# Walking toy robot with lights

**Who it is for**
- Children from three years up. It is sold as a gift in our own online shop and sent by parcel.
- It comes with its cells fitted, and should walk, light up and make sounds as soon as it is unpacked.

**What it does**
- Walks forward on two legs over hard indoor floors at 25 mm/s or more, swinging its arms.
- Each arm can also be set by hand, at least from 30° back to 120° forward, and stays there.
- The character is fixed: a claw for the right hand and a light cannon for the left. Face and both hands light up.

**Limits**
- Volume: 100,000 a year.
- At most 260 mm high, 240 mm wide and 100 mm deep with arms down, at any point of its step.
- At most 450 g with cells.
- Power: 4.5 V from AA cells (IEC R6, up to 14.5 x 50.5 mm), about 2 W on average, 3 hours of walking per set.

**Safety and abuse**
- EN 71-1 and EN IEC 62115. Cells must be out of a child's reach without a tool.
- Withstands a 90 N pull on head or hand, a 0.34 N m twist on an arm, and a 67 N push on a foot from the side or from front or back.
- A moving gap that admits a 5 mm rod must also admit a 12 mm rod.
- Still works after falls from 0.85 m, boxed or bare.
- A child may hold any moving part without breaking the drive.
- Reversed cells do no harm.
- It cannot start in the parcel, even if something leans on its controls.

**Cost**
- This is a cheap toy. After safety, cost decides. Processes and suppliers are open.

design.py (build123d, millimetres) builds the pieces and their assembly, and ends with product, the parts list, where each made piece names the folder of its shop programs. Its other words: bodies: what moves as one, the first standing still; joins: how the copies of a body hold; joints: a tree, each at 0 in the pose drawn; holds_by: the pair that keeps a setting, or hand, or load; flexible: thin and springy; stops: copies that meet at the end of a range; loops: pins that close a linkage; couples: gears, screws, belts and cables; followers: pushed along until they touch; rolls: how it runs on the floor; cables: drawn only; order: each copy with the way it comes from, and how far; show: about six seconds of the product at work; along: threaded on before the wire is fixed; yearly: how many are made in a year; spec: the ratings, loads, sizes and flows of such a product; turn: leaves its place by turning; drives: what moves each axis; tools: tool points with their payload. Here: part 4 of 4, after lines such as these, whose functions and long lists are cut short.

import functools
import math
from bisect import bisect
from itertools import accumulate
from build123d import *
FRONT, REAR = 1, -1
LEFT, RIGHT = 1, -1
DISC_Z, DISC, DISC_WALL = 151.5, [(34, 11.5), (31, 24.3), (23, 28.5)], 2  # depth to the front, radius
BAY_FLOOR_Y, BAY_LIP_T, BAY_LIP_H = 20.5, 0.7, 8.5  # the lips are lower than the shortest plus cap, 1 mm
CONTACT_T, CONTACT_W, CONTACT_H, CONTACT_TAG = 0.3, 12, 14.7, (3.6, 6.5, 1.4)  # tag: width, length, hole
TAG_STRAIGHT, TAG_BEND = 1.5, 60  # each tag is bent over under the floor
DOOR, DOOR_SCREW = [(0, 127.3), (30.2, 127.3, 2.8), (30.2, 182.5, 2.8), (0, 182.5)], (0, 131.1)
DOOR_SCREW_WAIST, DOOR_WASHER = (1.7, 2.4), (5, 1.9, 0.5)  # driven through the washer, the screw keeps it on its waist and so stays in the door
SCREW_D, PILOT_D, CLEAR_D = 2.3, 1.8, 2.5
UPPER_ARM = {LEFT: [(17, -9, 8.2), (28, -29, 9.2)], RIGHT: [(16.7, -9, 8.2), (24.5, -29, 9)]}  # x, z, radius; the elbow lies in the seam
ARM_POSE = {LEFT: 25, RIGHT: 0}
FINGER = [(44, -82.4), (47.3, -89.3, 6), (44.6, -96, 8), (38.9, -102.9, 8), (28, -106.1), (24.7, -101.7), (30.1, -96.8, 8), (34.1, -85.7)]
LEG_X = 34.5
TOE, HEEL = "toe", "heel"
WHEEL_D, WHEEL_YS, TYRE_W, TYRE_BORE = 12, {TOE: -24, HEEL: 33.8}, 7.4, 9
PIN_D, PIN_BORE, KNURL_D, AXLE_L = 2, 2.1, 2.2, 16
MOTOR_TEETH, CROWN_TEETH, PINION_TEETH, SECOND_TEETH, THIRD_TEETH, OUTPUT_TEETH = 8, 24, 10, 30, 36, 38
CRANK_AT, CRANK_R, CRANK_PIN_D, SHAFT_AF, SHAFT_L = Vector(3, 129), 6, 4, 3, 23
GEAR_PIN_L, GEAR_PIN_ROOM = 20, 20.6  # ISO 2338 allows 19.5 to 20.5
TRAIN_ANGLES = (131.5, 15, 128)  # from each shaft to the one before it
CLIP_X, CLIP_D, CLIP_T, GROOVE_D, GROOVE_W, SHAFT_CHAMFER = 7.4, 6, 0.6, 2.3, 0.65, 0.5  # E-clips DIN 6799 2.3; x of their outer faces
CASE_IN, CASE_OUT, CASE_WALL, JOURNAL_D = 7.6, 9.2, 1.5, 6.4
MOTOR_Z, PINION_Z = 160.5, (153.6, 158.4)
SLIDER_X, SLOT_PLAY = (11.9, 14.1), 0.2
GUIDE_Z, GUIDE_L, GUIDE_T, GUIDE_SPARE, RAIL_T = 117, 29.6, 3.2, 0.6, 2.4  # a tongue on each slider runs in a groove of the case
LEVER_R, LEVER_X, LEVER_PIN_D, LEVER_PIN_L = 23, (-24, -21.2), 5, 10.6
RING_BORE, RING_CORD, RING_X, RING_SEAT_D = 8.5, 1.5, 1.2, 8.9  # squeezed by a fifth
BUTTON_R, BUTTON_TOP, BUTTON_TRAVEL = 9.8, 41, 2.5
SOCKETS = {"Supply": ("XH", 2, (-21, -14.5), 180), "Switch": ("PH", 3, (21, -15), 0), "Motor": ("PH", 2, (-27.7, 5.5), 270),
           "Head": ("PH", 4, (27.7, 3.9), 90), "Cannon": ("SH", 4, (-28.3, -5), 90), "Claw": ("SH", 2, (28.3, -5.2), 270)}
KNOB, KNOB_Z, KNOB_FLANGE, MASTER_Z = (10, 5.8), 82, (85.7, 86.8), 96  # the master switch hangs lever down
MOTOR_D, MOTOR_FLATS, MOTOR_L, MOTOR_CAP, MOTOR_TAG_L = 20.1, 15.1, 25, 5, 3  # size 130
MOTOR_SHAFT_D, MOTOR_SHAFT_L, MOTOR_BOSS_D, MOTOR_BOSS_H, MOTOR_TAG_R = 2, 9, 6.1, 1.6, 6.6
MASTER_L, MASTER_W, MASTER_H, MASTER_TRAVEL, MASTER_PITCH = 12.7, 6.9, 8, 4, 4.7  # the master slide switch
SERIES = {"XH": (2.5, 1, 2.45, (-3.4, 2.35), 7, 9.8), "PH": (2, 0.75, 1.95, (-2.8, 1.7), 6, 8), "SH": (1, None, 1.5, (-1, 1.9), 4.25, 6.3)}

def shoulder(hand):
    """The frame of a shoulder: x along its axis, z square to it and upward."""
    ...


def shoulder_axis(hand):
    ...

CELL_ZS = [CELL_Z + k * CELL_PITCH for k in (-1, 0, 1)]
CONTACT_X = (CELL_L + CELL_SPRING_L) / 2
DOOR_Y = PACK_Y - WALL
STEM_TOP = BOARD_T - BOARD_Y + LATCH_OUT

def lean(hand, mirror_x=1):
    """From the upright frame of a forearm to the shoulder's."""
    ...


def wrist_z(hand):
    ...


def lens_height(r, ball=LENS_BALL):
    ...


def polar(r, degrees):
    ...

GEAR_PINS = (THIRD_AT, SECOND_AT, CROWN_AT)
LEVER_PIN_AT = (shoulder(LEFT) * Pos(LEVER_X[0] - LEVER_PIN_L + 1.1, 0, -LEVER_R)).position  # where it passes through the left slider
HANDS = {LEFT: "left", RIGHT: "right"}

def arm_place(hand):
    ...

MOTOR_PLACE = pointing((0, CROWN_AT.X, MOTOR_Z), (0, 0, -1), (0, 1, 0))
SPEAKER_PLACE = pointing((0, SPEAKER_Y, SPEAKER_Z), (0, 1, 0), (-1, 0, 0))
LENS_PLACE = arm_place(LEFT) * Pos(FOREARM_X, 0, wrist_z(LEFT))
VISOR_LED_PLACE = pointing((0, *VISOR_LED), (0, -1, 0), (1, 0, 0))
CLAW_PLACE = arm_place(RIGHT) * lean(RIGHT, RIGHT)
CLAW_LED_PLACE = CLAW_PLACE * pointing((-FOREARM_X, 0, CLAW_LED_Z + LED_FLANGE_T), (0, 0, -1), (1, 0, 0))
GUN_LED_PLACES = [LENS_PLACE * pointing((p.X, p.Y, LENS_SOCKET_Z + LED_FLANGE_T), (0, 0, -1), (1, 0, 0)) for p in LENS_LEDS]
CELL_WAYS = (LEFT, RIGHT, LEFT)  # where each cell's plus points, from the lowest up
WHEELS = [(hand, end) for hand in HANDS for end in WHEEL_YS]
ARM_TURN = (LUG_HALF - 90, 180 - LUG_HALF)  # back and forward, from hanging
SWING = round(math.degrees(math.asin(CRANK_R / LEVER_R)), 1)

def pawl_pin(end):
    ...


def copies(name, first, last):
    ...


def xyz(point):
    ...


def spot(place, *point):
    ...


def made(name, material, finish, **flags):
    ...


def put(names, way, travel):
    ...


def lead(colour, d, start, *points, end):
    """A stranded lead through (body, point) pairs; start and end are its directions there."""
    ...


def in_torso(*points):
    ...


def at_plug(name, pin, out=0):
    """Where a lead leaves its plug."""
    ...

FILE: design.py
def arm_lead(name, pin, colour, hand, lane, led_place, leg):
    """From its plug in a loop over the bearing rib, then through the hollow hub, the cap and the arm to a leg of an LED; lane is its place in the bundle."""
    (y, z), arm, place, start = lane, f"{HANDS[hand]} arm", arm_place(hand), at_plug(name, pin)
    elbow = UPPER_ARM[hand][1][0] + z
    loop = [(hand * (31 + z), y - 7.8, start.Z + 2), (hand * (33.5 + z), y - 8, 155), (hand * (32.5 + z), y - 12.5, 171), (hand * (27.5 + z), y - 13, 180 + z), (hand * 19, y - 12.5, 181.5 + z),
            (hand * (13.5 - z), y - 8.5, 176 + z), (hand * (13.2 - y), y - 3.5, 170 + z)]
    way = [(6, y, z), (10, y, z - 0.4), (16.5 + z, y, z - 7.5), (elbow - 4.5, y, -19), (elbow + 5, y, -29.5), (elbow + 8.5, y, -40), (elbow + 9.5, y, wrist_z(hand) + 23)]
    return lead(colour, 0.8, Y, *in_torso(start, *loop, *(spot(shoulder(hand), hand * (LEVER_X[0] + x), y, z) for x in (-0.5, 4))),
                *[(arm, spot(place, hand * a, b, c)) for a, b, c in way], (arm, spot(led_place, 1.25 * leg, 0, -4)), end=spot(place, 0, 0, -1) - place.position)


def gun_link(a, b):
    """Joins the anodes of two LEDs of the cannon."""
    ends, up = [spot(place, -1.25, 0, -4) for place in (a, b)], spot(LENS_PLACE, 0, 0, 1) - LENS_PLACE.position
    return lead("red", 0.8, up, ("left arm", ends[0]), ("left arm", (ends[0] + ends[1]) / 2 + up * 5), ("left arm", ends[1]), end=-up)


def head_lead(pin, colour, last, way):
    """From its plug in a loop under the right shoulder, over the motor and up into the head."""
    start, y = at_plug("Head", pin), -3.6 - pin
    return lead(colour, 0.8, Y, *in_torso(start, (pin - 31, -7.2, start.Z + 4.5), (pin - 32, -7, 171), (0.5 * pin - 30, y / 2 - 4, 180.5), (-21, y, 185), (-10, y + 0.8, 188.4), (pin - 6.5, y + 3.6, 189.2),
                                          (1.2 * pin - 3.5, 0, 193), (last.X, 0.4 + 0.6 * way, 196.6), last), end=(0, way, 0))


def motor_lead(pin, colour, end):
    """From its plug under the left shoulder and the head's hook to a tag of the motor."""
    start, tag, y = at_plug("Motor", pin), Vector(0, -end * MOTOR_TAG_R, MOTOR_Z + MOTOR_L + 2.2), -7.6 - 0.7 * end
    return lead(colour, 1, Y, *in_torso(start, (28.5 - 0.6 * end, -7.2, start.Z + 4.5), (29 - 0.6 * end, -7, 171), (27.5, y + 0.8, 180.5), (20, y + 2, 183), (12, (y + 3 * tag.Y) / 4, 185.3), (6, tag.Y, 188), tag), end=(-1, 0, 0))


def switch_lead(pin, x, hand):
    """From its plug down the notch of the gearbox and round its peg to the pin of the master switch at x."""
    start, lane = at_plug("Switch", pin), 0.7 * hand
    return lead("red", 1, Y, *in_torso(start, (start.X, -7.2, 131.8), (start.X + 1.5, -11.5, 127.6), (-15.5, -17.5, 128.8 + lane), (-6, -19, 127.5 + lane), (lane, -18.6, 121), (1.4 * lane, -18.2, 113),
                                       (4.2 * hand, -17, 109.5), (5.3 * hand, -14, 103), ((x + 5 * hand) / 2, -9, PIN_Z), (x, 0, PIN_Z)), end=Y)


def supply_lead(pin, colour, *to_tag):
    """From its plug through a loop that lies in the left flank, and lets the back lie beside the chest while it is plugged in."""
    start, lane = at_plug("Supply", pin), 1.4 * pin - 2.1
    loop = [(start.X, -4.5, 135.5), (21 + lane, 2.5, 131), (24.5, 10 + lane, 128.5), (30.5 + lane, 7, 131), (33 + lane, -1.5, 140), (35 + lane, -1.5, 151), (34.5 + lane, 4, 157.5), (32 + lane, 10, 155)]
    return lead(colour, 1, Y, *in_torso(start, *loop, *to_tag), end=(math.copysign(1, to_tag[-1][0]), 1.7, 0))


def foot_steps(k):
    """Sole, wheels, pawls and shoe of one foot."""
    steps = [{"put": [f"Sole-{k + 1}"]}]
    for n in (2 * k + 1, 2 * k + 2):
        steps += [{"group": f"wheel {n}", "steps": [{"put": [f"Wheel-{n}"]}, put(f"Tyre-{n}", (-1, 0, 0), 12)]}, put(f"@wheel {n}", (0, 0, 1), 20), put(f"Foot pin-{2 * n - 1}", (1, 0, 0), 40),
                  put(PAWLS[n - 1], (0, 0, 1), 15), put(f"Foot pin-{2 * n}", (1, 0, 0), 40)]
    return steps + [put(f"Shoe-{k + 1}", (0, 0, 1), 35), put(copies("Foot screw", 4 * k + 3, 4 * k + 4), (0, 0, -1), 15)]


def leg_group(k, hand):
    name = HANDS[hand].title()
    return {"group": f"{HANDS[hand]} leg", "steps": [
        {"put": [f"{name} leg outer-1"]}, put(f"{name} leg inner-1", (-hand, 0, 0), 30), put(copies("Leg screw", 2 * k + 1, 2 * k + 2), (-hand, 0, 0), 35),
        {"group": f"{HANDS[hand]} foot", "steps": foot_steps(k)}, put(f"@{HANDS[hand]} foot", (0, 0, -1), 35), put(copies("Foot screw", 4 * k + 1, 4 * k + 2), (0, 0, -1), 25)]}


def arm_group(k, hand, piece, leds):
    name, place = HANDS[hand].title(), arm_place(hand)
    forearm_place = place * lean(hand, hand)
    back, up = spot(place, 0, 1, 0) - place.position, spot(forearm_place, 0, 0, 1) - forearm_place.position
    return {"group": f"{HANDS[hand]} arm", "steps": [
        {"put": [f"{name} cap front-1"]},
        {"group": f"{HANDS[hand]} forearm", "steps": [
            {"put": [f"{name} arm front-1"]}, {"group": f"{HANDS[hand]} hand", "steps": [{"put": [piece]}, put(leds, up, 12)]}, put(f"@{HANDS[hand]} hand", back, 35),
            put(f"{name} arm rear-1", back, 30), put(copies("Arm screw", 2 * k + 1, 2 * k + 2), back, 30)]},
        put(f"@{HANDS[hand]} forearm", back, 40),
        {"group": f"{HANDS[hand]} hub", "steps": [{"put": [f"Shoulder lever-{k + 1}"]}, put(f"Friction ring-{k + 1}", shoulder_axis(hand), 12)]},
        put(f"@{HANDS[hand]} hub", back, 25), put(f"{name} cap rear-1", back, 30), put(copies("Cap screw", 2 * k + 1, 2 * k + 2), back, 35)]}


def arm_in(hand):
    """The lever's pin goes into the slider first; then the hub rocks down about it into its bearings, and the forearm lies in the nest."""
    return {"put": [f"@{HANDS[hand]} arm"], "turn": {"at": xyz(spot(shoulder(hand), 0, 0, -LEVER_R)), "axis": xyz(shoulder_axis(hand)), "angle": -40 * hand}, "path": [xyz(shoulder_axis(hand) * 3.5), [0, 60, 0]]}


def plug_in(name):
    return put(f"{name} plug-1", Y, 8)


WHITE, GREY, BLACK, GREEN, NATURAL = "white plastic", "#cfcfd1 plastic", "#2b2b2d plastic", "#1f9a32 plastic", "#ece8dc plastic"
TINTED = "#0c8a1e translucent plastic"
MOTOR, SPEAKER = "small brushed DC motor 130, 3.7 V, 13000 rpm", "small loudspeaker 28 x 5, 8 ohm, 0.5 W"
BUTTON_SWITCH, MASTER_SWITCH = "PCB latching push switch 8.5 x 8.5, self-locking", "slide switch SPDT, 12.7 x 6.9, 4 mm travel, lever 4"
WHEEL_NAMES = [f"{HANDS[hand]} {end}" for hand, end in WHEELS]
PAWLS = [f"{end.title()} pawl-{k}" for k in (1, 2) for end in WHEEL_YS]
PAWL_RANGE, PAWL_FALL = {TOE: [-17, 2], HEEL: [-2, 8]}, {TOE: 1, HEEL: -1}  # a pawl lifts until it meets the shoe's guard or the leg
GUN_LEDS = ["Red LED-1", "Green LED-3", "Blue LED-1"]
SPEAKER_COPIES = ["Speaker-1", "Speaker cone-1", "Speaker gasket-1", "Speaker terminals-1"]
X, Y, Z = (1, 0, 0), (0, 1, 0), (0, 0, 1)
TAG_HOLE = polar(CONTACT_TAG[1] - CONTACT_TAG[0] / 2 - TAG_STRAIGHT, TAG_BEND)
TAG_X, TAG_Y, PIN_Z = CONTACT_X + TAG_HOLE.Y, BAY_FLOOR_Y - TAG_STRAIGHT - TAG_HOLE.X - 0.2, MASTER_Z + 2.3
STRIDE = 4 * CRANK_R - 2  # the body's advance in one turn of the crank, less what the ratchets lose

product = {
    "name": "Walking toy robot with lights",
    "yearly": 100000,
    "pieces": {
        **{n: p for name in ("Torso front", "Torso rear", "Battery door", "Head front", "Head rear", "Left arm front", "Left arm rear", "Right arm front", "Right arm rear", "Sole") for n, p in made(name, "ABS", WHITE).items()},
        **{n: p for name in ("Left cap front", "Left cap rear", "Right cap front", "Right cap rear", "Shoe", "Gearbox left", "Gearbox right") for n, p in made(name, "ABS", BLACK).items()},
        **{n: p for name in ("Left leg outer", "Left leg inner", "Right leg outer", "Right leg inner") for n, p in made(name, "ABS", GREY).items()},
        **{n: p for name in ("Pinion", "Second gear", "Output gear", "Wheel") for n, p in made(name, "acetal (POM)", NATURAL).items()},
        **made("Left slider", "acetal (POM)", GREY), **made("Right slider", "acetal (POM)", GREY),
        **{n: p for name in ("Crown gear", "Third gear", "Clutch collar", "Eccentric", "Shoulder lever", "Toe pawl", "Heel pawl") for n, p in made(name, "PA6", NATURAL).items()},  # nylon runs on acetal
        **made("Button", "ABS", GREEN), **made("Switch knob", "ABS", "dark grey plastic"), **made("Tyre", "TPE", "black rubber"), **made("Hip plug", "TPE", GREY),
        **made("Visor", "SAN", TINTED), **made("Claw", "PC", TINTED), **made("Cannon lens", "PC", "clear"),  # the hands meet the floor in a fall
        **made("Crank shaft", "free-cutting steel 11SMnPb30", "zinc steel"), **made("Clutch spring", "stainless steel 304", "stainless steel"), **made("Cell spring", "spring steel", "nickel"),
        **made("End contact", "steel DC01", "nickel", set=True), **made("Bridge contact", "steel DC01", "nickel", set=True), **made("Board", "FR4", "green"),
        **{f"{name} screw": {"bought": "TAPPING 2.3x8"} for name in ("Torso", "Board", "Head", "Gearbox", "Cap", "Arm", "Leg", "Foot")},
        "Door screw": {"bought": "captive pan-head tapping screw 2.3 x 8, waisted", "material": "steel", "finish": "zinc steel", "grams": 0.38,
                       "threads": [{"male": True, "d": SCREW_D, "pitch": -1, "from": [0, 0, -DOOR_SCREW_WAIST[1]], "to": [0, 0, -8]}]},
        "Door washer": {"bought": "nylon retaining washer 5 x 1.9 x 0.5", "material": "PA6", "finish": NATURAL, "grams": 0.01, "flexible": True},
        "Slider screw": {"bought": "TAPPING 2.3x6"}, "Hip screw": {"bought": "TAPPING 2.3x10"}, "Shaft clip": {"bought": f"DIN6799 {GROOVE_D}"},
        "Slider washer": {"bought": "large or penny washer ISO7093 M3, 9 x 0.8, zinc steel", "material": "mild steel", "finish": "zinc steel", "grams": 0.35},
        "Spring seat": {"bought": "shim ring 4 x 8 x 0.5, steel, DIN 988", "material": "steel", "finish": "steel", "grams": 0.15},
        **{f"{name} {half}": {"bought": f"JST {series} {half}, {ways} ways, {SERIES[series][0]} pitch", "material": "pa66", "finish": "white plastic", "grams": round(0.02 * (ways + 1) * SERIES[series][0] ** 1.5, 2)}
           for name, (series, ways, *_) in SOCKETS.items() for half in ("socket", "plug")},
        "Gear pin": {"bought": f"ISO2338 2x{GEAR_PIN_L}"}, "Foot pin": {"bought": f"toy axle {PIN_D} x {AXLE_L}, one end knurled to {KNURL_D}", "material": "steel", "finish": "nickel", "grams": 0.39},
        "Friction ring": {"bought": f"ORING {RING_BORE}x{RING_CORD}"}, "Cell": {"bought": "CELL AA", "grams": 23},
        **{f"{colour} LED": {"bought": "LED 5", "finish": f"clear {colour.lower()}"} for colour in ("Red", "Green", "Blue")},
        "Motor": {"bought": MOTOR, "material": "steel", "finish": "zinc steel", "grams": 16.6},
        "Motor shaft": {"bought": MOTOR, "material": "steel", "finish": "steel", "grams": 0.27},
        "Speaker": {"bought": SPEAKER, "material": "zinc steel", "finish": "zinc steel", "grams": 5.2},
        "Speaker cone": {"bought": SPEAKER, "material": "paper or polyester film", "finish": "black", "grams": 0.16, "flexible": True},
        "Speaker gasket": {"bought": SPEAKER, "material": "grey board", "finish": "grey", "grams": 0.08},
        "Speaker terminals": {"bought": SPEAKER, "material": "epoxy board with solder pads", "finish": "green", "grams": 0.03},
        "Button switch": {"bought": BUTTON_SWITCH, "material": "pa66", "finish": "black plastic", "grams": 0.97},
        "Button switch stem": {"bought": BUTTON_SWITCH, "material": "pom", "finish": "white plastic", "grams": 0.13},
        "Master switch": {"bought": MASTER_SWITCH, "material": "zinc steel", "finish": "zinc steel", "grams": 1.54},
        "Master switch lever": {"bought": MASTER_SWITCH, "material": "pom", "finish": "black plastic", "grams": 0.3},
    },
    "bodies": {
        "torso": ["Torso front-1", "Torso rear-1"],
        "rotor": ["Motor shaft-1", "Pinion-1"], "crown gear": ["Crown gear-1"], "second gear": ["Second gear-1"], "third gear": ["Third gear-1"],
        "crank": ["Crank shaft-1", "Output gear-1", "Clutch collar-1", "Shaft clip-1", "Shaft clip-2", "Spring seat-1", "Clutch spring-1", "Eccentric-1", "Eccentric-2"],
        **{f"{side} leg": [f"{side.title()} slider-1", f"{side.title()} leg outer-1", f"{side.title()} leg inner-1", *(f"{name}-{k + 1}" for name in ("Hip screw", "Hip plug", "Shoe", "Sole")),
                           *copies("Leg screw", 2 * k + 1, 2 * k + 2), *copies("Foot screw", 4 * k + 1, 4 * k + 4), *copies("Foot pin", 4 * k + 1, 4 * k + 4)] for k, side in enumerate(HANDS.values())},
        **{f"{side} lever": [f"Shoulder lever-{k + 1}", f"Friction ring-{k + 1}"] for k, side in enumerate(HANDS.values())},
        **{f"{side} arm": [*(f"{side.title()} {name}-1" for name in ("cap front", "cap rear", "arm front", "arm rear")), *copies("Cap screw", 2 * k + 1, 2 * k + 2), *copies("Arm screw", 2 * k + 1, 2 * k + 2), *held]
           for k, (side, held) in enumerate(zip(HANDS.values(), (["Cannon lens-1", *GUN_LEDS], ["Claw-1", "Green LED-2"])))},
        **{f"{name} wheel": [f"Wheel-{k + 1}", f"Tyre-{k + 1}"] for k, name in enumerate(WHEEL_NAMES)},
        **{f"{name} pawl": [copy] for name, copy in zip(WHEEL_NAMES, PAWLS)},
        "button": ["Button-1", "Button switch stem-1"], "knob": ["Switch knob-1", "Master switch lever-1"],
    },
    "joins": [
        ["Pinion-1", "Motor shaft-1", "press"], *[[name, "Crank shaft-1", "press"] for name in ("Clutch collar-1", "Eccentric-1", "Eccentric-2")],
        *[[f"Tyre-{k}", f"Wheel-{k}", "press"] for k in range(1, 5)], *[[f"Foot pin-{k + 1}", f"Sole-{k // 4 + 1}", "press"] for k in range(8)],
        ["Hip plug-1", "Left leg outer-1", "press"], ["Hip plug-2", "Right leg outer-1", "press"],
        ["Visor-1", "Head front-1", "glue"],  # solvent on its pegs and flange, so that a finger can't push it in
        ["Green LED-1", "Visor-1", "glue"], ["Green LED-2", "Claw-1", "glue"], *[[name, "Cannon lens-1", "glue"] for name in GUN_LEDS],
        ["Speaker gasket-1", "Head rear-1", "glue"], ["Button switch-1", "Board-1", "solder"], ["Button-1", "Button switch stem-1", "press"],
        *[join for name in SOCKETS for join in ([f"{name} socket-1", "Board-1", "solder"], [f"{name} plug-1", f"{name} socket-1", "press"])],
        ["Cell spring-1", "Bridge contact-1", "solder"], ["Cell spring-2", "Bridge contact-2", "solder"], ["Cell spring-3", "End contact-2", "solder"],
    ],
    "joints": [
        *[{"name": name, "type": "hinge", "on": "torso", "moves": name, "at": [0, at.X, at.Y], "axis": X} for name, at in zip(("crank", "third gear", "second gear", "crown gear"), (CRANK_AT, *GEAR_PINS))],
        {"name": "rotor", "type": "hinge", "on": "torso", "moves": "rotor", "at": xyz(MOTOR_PLACE.position), "axis": Z},
        *[{"name": f"{side} leg", "type": "slide", "on": "torso", "moves": f"{side} leg", "at": [hand * CASE_OUT, 0, GUIDE_Z], "axis": [0, -1, 0], "range": [-CRANK_R, CRANK_R]} for hand, side in HANDS.items()],
        *[{"name": f"{side} shoulder", "type": "hinge", "on": "torso", "moves": f"{side} lever", "at": xyz(shoulder(hand).position), "axis": xyz(shoulder_axis(hand) * -hand), "range": [-SWING, SWING]} for hand, side in HANDS.items()],
        *[{"name": f"{side} arm", "type": "hinge", "on": f"{side} lever", "moves": f"{side} arm", "at": xyz(shoulder(hand).position), "axis": xyz(shoulder_axis(hand) * -hand),
           "range": [turn - ARM_POSE[hand] for turn in ARM_TURN], "holds_by": [f"Friction ring-{k + 1}", f"{side.title()} cap front-1"]} for k, (hand, side) in enumerate(HANDS.items())],
        *[{"name": f"{name} wheel", "type": "hinge", "on": f"{HANDS[hand]} leg", "moves": f"{name} wheel", "at": [hand * LEG_X, WHEEL_YS[end], WHEEL_D / 2], "axis": X} for name, (hand, end) in zip(WHEEL_NAMES, WHEELS)],
        *[{"name": f"{name} pawl", "type": "hinge", "on": f"{HANDS[hand]} leg", "moves": f"{name} pawl", "at": [hand * LEG_X, *pawl_pin(end)], "axis": X, "range": PAWL_RANGE[end]} for name, (hand, end) in zip(WHEEL_NAMES, WHEELS)],
        {"name": "button", "type": "slide", "on": "torso", "moves": "button", "at": [0, -STEM_TOP, DISC_Z], "axis": Y, "range": [0, BUTTON_TRAVEL], "holds_by": ["Button switch stem-1", "Button switch-1"]},
        {"name": "master switch", "type": "slide", "on": "torso", "moves": "knob", "at": [0, 0, KNOB_FLANGE[0]], "axis": X, "range": [0, MASTER_TRAVEL], "holds_by": ["Master switch lever-1", "Master switch-1"]},
    ],
    "stops": [
        *[{"joint": f"{side} arm", "at": turn - ARM_POSE[hand], "between": [f"{side.title()} cap {half}-1", "Torso rear-1"]} for hand, side in HANDS.items() for turn, half in zip(ARM_TURN, ("rear", "front"))],
        {"joint": "button", "at": BUTTON_TRAVEL, "between": ["Button-1", "Board-1"]},
    ],
    "couples": [
        {"follows": "third gear", "drive": "crank", "ratio": -OUTPUT_TEETH / PINION_TEETH, "between": ["Third gear-1", "Output gear-1"]},
        {"follows": "second gear", "drive": "third gear", "ratio": -THIRD_TEETH / PINION_TEETH, "between": ["Second gear-1", "Third gear-1"]},
        {"follows": "crown gear", "drive": "second gear", "ratio": -SECOND_TEETH / PINION_TEETH, "between": ["Crown gear-1", "Second gear-1"]},
        {"follows": "rotor", "drive": "crown gear", "ratio": CROWN_TEETH / MOTOR_TEETH, "between": ["Pinion-1", "Crown gear-1"]},
    ],
    "loops": [
        *[{"type": "slot", "between": [f"{side} leg", "crank"], "at": [hand * sum(SLIDER_X) / 2, CRANK_AT.X, CRANK_AT.Y + hand * CRANK_R], "axis": X, "along": Z} for hand, side in HANDS.items()],
        *[{"type": "slot", "between": [f"{side} leg", f"{side} lever"], "at": [hand * LEVER_PIN_AT.X, 0, LEVER_PIN_AT.Z], "axis": xyz(shoulder_axis(hand)), "along": xyz(spot(shoulder(hand), 0, 0, 1) - shoulder(hand).position)} for hand, side in HANDS.items()],
    ],
    "followers": [{"joint": f"{name} pawl", "between": [PAWLS[k], f"Wheel-{k + 1}"], "toward": PAWL_FALL[WHEELS[k][1]]} for k, name in enumerate(WHEEL_NAMES)],
    "rolls": {"along": [0, -1, 0], "wheels": [[f"{name} wheel", f"Tyre-{k + 1}"] for k, name in enumerate(WHEEL_NAMES)]},
    "tools": [{"on": "Claw-1", "at": xyz(spot(CLAW_PLACE, -FINGER[4][0], 0, FINGER[4][1])), "payload_kg": 0}, {"on": "Cannon lens-1", "at": xyz(spot(LENS_PLACE, 0, 0, lens_height(0))), "payload_kg": 0}],
    # 0.7 mN m at 10,000 rpm through 123:1 at 75%. Walking asks 0.035 N m. The clutch slips at 0.09 N m, and at the peak if it runs dry; the motor stalls at 0.24, and at 0.15 on tired cells.
    "drives": [{"joint": "crank", "by": ["Motor-1", "Motor shaft-1"], "rated": 0.065, "peak": 0.12, "speed": 490}],
    # Supply: three AA cells, 4.5 V, 0.5 A walking, by the supply plug. Plus runs through the transistor Q2, which blocks reversed cells and drops 0.03 V, and the master switch (switch plug).
    # Motor: 3.7 V at mid life behind its own 0.5 A resettable fuse; 0.35 A walking, 0.65 A while the clutch slips, 1.5 A at the start; by the transistor Q1, the motor plug and a 1.0 mm pair. Either switch stops it.
    # Chip rail: the cells' volts, 0.15 A, behind the chest button and ahead of the fuse. The voice chip drives the speaker by the bridge amplifier U2 (head plug, blue and white pair)
    # and sinks the LEDs, 13 mA each on fresh cells and 4 mA at 1.1 V a cell: visor (head plug), claw (claw plug, through the right hub), cannon (cannon plug, through the left hub).
    # Each loom is soldered to its own part on the bench. Spots of hot melt hold the leads on the gearbox; they are not drawn
    "cables": [
        supply_lead(1, "red", (28, 12, 148), (TAG_X, TAG_Y, CELL_ZS[0])),
        supply_lead(2, "black", (26, 15, 157.5), (15, 16, 163.5), (0, 16, 165), (-14, 15.5, 163.8), (-22, 13, 159.8), (-27, 10.3, 161.5), (-27.8, 9.8, 168), (-TAG_X, TAG_Y, CELL_ZS[2])),  # crosses above the sliders
        switch_lead(1, MASTER_PITCH, LEFT), switch_lead(3, 0, RIGHT),
        motor_lead(1, "red", REAR), motor_lead(2, "black", FRONT),
        head_lead(1, "red", spot(VISOR_LED_PLACE, -1.25, 0, -4), -1), head_lead(2, "green", spot(VISOR_LED_PLACE, 1.25, 0, -4), -1),
        head_lead(3, "blue", spot(SPEAKER_PLACE, 1.35, -8.9, -3.9), 1), head_lead(4, "white", spot(SPEAKER_PLACE, -1.35, -8.9, -3.9), 1),
        arm_lead("Claw", 1, "red", RIGHT, (-0.6, 0), CLAW_LED_PLACE, -1), arm_lead("Claw", 2, "green", RIGHT, (0.6, 0), CLAW_LED_PLACE, 1),
        arm_lead("Cannon", 4, "red", LEFT, (0.6, 0.6), GUN_LED_PLACES[1], -1), gun_link(GUN_LED_PLACES[1], GUN_LED_PLACES[2]), gun_link(GUN_LED_PLACES[2], GUN_LED_PLACES[0]),
        *[arm_lead("Cannon", pin, colour, LEFT, lane, place, 1) for pin, colour, lane, place in zip((1, 2, 3), ("yellow", "green", "blue"), ((-0.6, -0.6), (-0.6, 0.6), (0.6, -0.6)), GUN_LED_PLACES)],
    ],
    # The chest lies face down in a nest, which also bears legs, forearms and head until the back is on. Each loom is plugged in right after its part, from the open back
    "order": [
        {"put": ["Torso front-1"]},
        put("Button-1", Y, 45),
        {"group": "board", "steps": [{"put": ["Board-1"]}, put([f"{name} socket-1" for name in SOCKETS], Y, 5), put(["Button switch-1", "Button switch stem-1"], (0, -1, 0), 10)]},
        put("@board", Y, 40), put(copies("Board screw", 1, 2), Y, 35),
        {"group": "master switch", "steps": [{"put": ["Master switch-1", "Master switch lever-1"]}, put("Switch knob-1", (0, 0, -1), 8)]},
        put("@master switch", Y, 15), plug_in("Switch"),
        {"group": "mechanism", "steps": [
            {"put": ["Eccentric-2"]}, put("Gearbox right-1", X, 10), put(copies("Gear pin", 1, 3), X, 22),
            {"group": "crown and second", "steps": [{"put": ["Second gear-1"]}, put("Crown gear-1", X, 20)]}, put("@crown and second", X, 25), put("Third gear-1", X, 25),
            # The clutch is built on the bench. Its spring seat is swung in under the third gear, and its shaft then pressed into the eccentric that is its journal
            {"group": "crank", "steps": [{"put": ["Crank shaft-1"]}, put("Shaft clip-1", (0, 0, -1), 6), put("Spring seat-1", X, 20), put("Clutch spring-1", X, 20),
                                         put("Output gear-1", X, 15), put("Clutch collar-1", X, 10), put("Shaft clip-2", (0, 0, -1), 6)]},
            {"put": ["@crank"], "path": [[4.5, 0, 0], [0, *xyz(polar(-2.5, TRAIN_ANGLES[0]))[:2]], [25, 0, 0]]},
            {"group": "motor", "steps": [{"put": ["Motor-1", "Motor shaft-1"]}, put("Pinion-1", (0, 0, -1), 10)]}, put("@motor", X, 25),
            put("Gearbox left-1", X, 20), put(copies("Gearbox screw", 1, 3), X, 20), put("Eccentric-1", X, 10),
            *[step for k, (hand, side) in enumerate(HANDS.items()) for step in (
                put(f"{side.title()} slider-1", (hand, 0, 0), 10), put(f"Slider washer-{k + 1}", (hand, 0, 0), 25), put(f"Slider screw-{k + 1}", (hand, 0, 0), 30))]]},
        put("@mechanism", Y, 50), plug_in("Motor"),
        *[step for k, (hand, side) in enumerate(HANDS.items()) for step in (
            leg_group(k, hand), put(f"@{side} leg", (hand, 0, 0), 25), put(f"Hip screw-{k + 1}", (hand, 0, 0), 20), put(f"Hip plug-{k + 1}", (hand, 0, 0), 10))],
        arm_group(0, LEFT, "Cannon lens-1", GUN_LEDS), arm_in(LEFT), plug_in("Cannon"),
        arm_group(1, RIGHT, "Claw-1", ["Green LED-2"]), arm_in(RIGHT), plug_in("Claw"),
        {"group": "head", "steps": [
            {"put": ["Head front-1"]}, put("Visor-1", Y, 25), put("Green LED-1", Y, 25),
            {"group": "back of head", "steps": [{"put": ["Head rear-1"]}, put(SPEAKER_COPIES, (0, -1, 0), 20)]}, put("@back of head", Y, 25), put(copies("Head screw", 1, 3), Y, 25)]},
        put("@head", Z, 15), plug_in("Head"),
        {"group": "back", "steps": [
            {"put": ["Torso rear-1"]}, put("End contact-1", Y, 25),
            *[step for k, (name, way) in enumerate(zip(("Bridge contact-1", "Bridge contact-2", "End contact-2"), CELL_WAYS)) for step in (
                {"group": f"contact {k + 1}", "steps": [{"put": [name]}, put(f"Cell spring-{k + 1}", (way, 0, 0), 5)]}, put(f"@contact {k + 1}", Y, 25))]]},
        plug_in("Supply"), put("@back", Y, 50), put(copies("Torso screw", 1, 6), Y, 45),
        *[put(name, Y, 20) for name in copies("Cell", 1, 3)],
        put("Door washer-1", Y, 10),
        {"put": ["Battery door-1"], "turn": {"at": [0, DOOR_Y, DOOR[2][1]], "axis": X, "angle": 6}, "path": [[0, 0, -2.2], [0, 15, 0]]},
        put("Door screw-1", Y, 15),
    ],
    "show": [
        {"move": {"master switch": MASTER_TRAVEL}, "seconds": 0.3},
        {"move": {"button": BUTTON_TRAVEL}, "seconds": 0.3},
        {"light": True, "move": {"button": 1.5}, "seconds": 0.3},
        {"move": {"crank": 4 * 360, "roll": 4 * STRIDE}, "seconds": 3, "steady": True},
        {"move": {"left arm": 65, "right arm": 110}, "seconds": 1},
        {"move": {"left arm": 0, "right arm": 0}, "seconds": 1},
    ],
    "spec": {"size": [None, None, 230], "grams": 340, "volts": 4.5, "watts": 2, "run_hours": 3,
             "work": [{"drive": "crank", "by": "motor", "out": f"{side} leg", "travel": 2 * CRANK_R, "newtons": 3, "rated": 65} for side in HANDS.values()],
             "loads": [{"on": "Claw-1", "newtons": 90, "way": [0, 0, -1]}, *({"joint": f"{side} arm", "newton_metres": 0.34} for side in HANDS.values()),
                       *({"on": "Shoe-1", "newtons": 67, "way": way} for way in (X, Y))]},
}
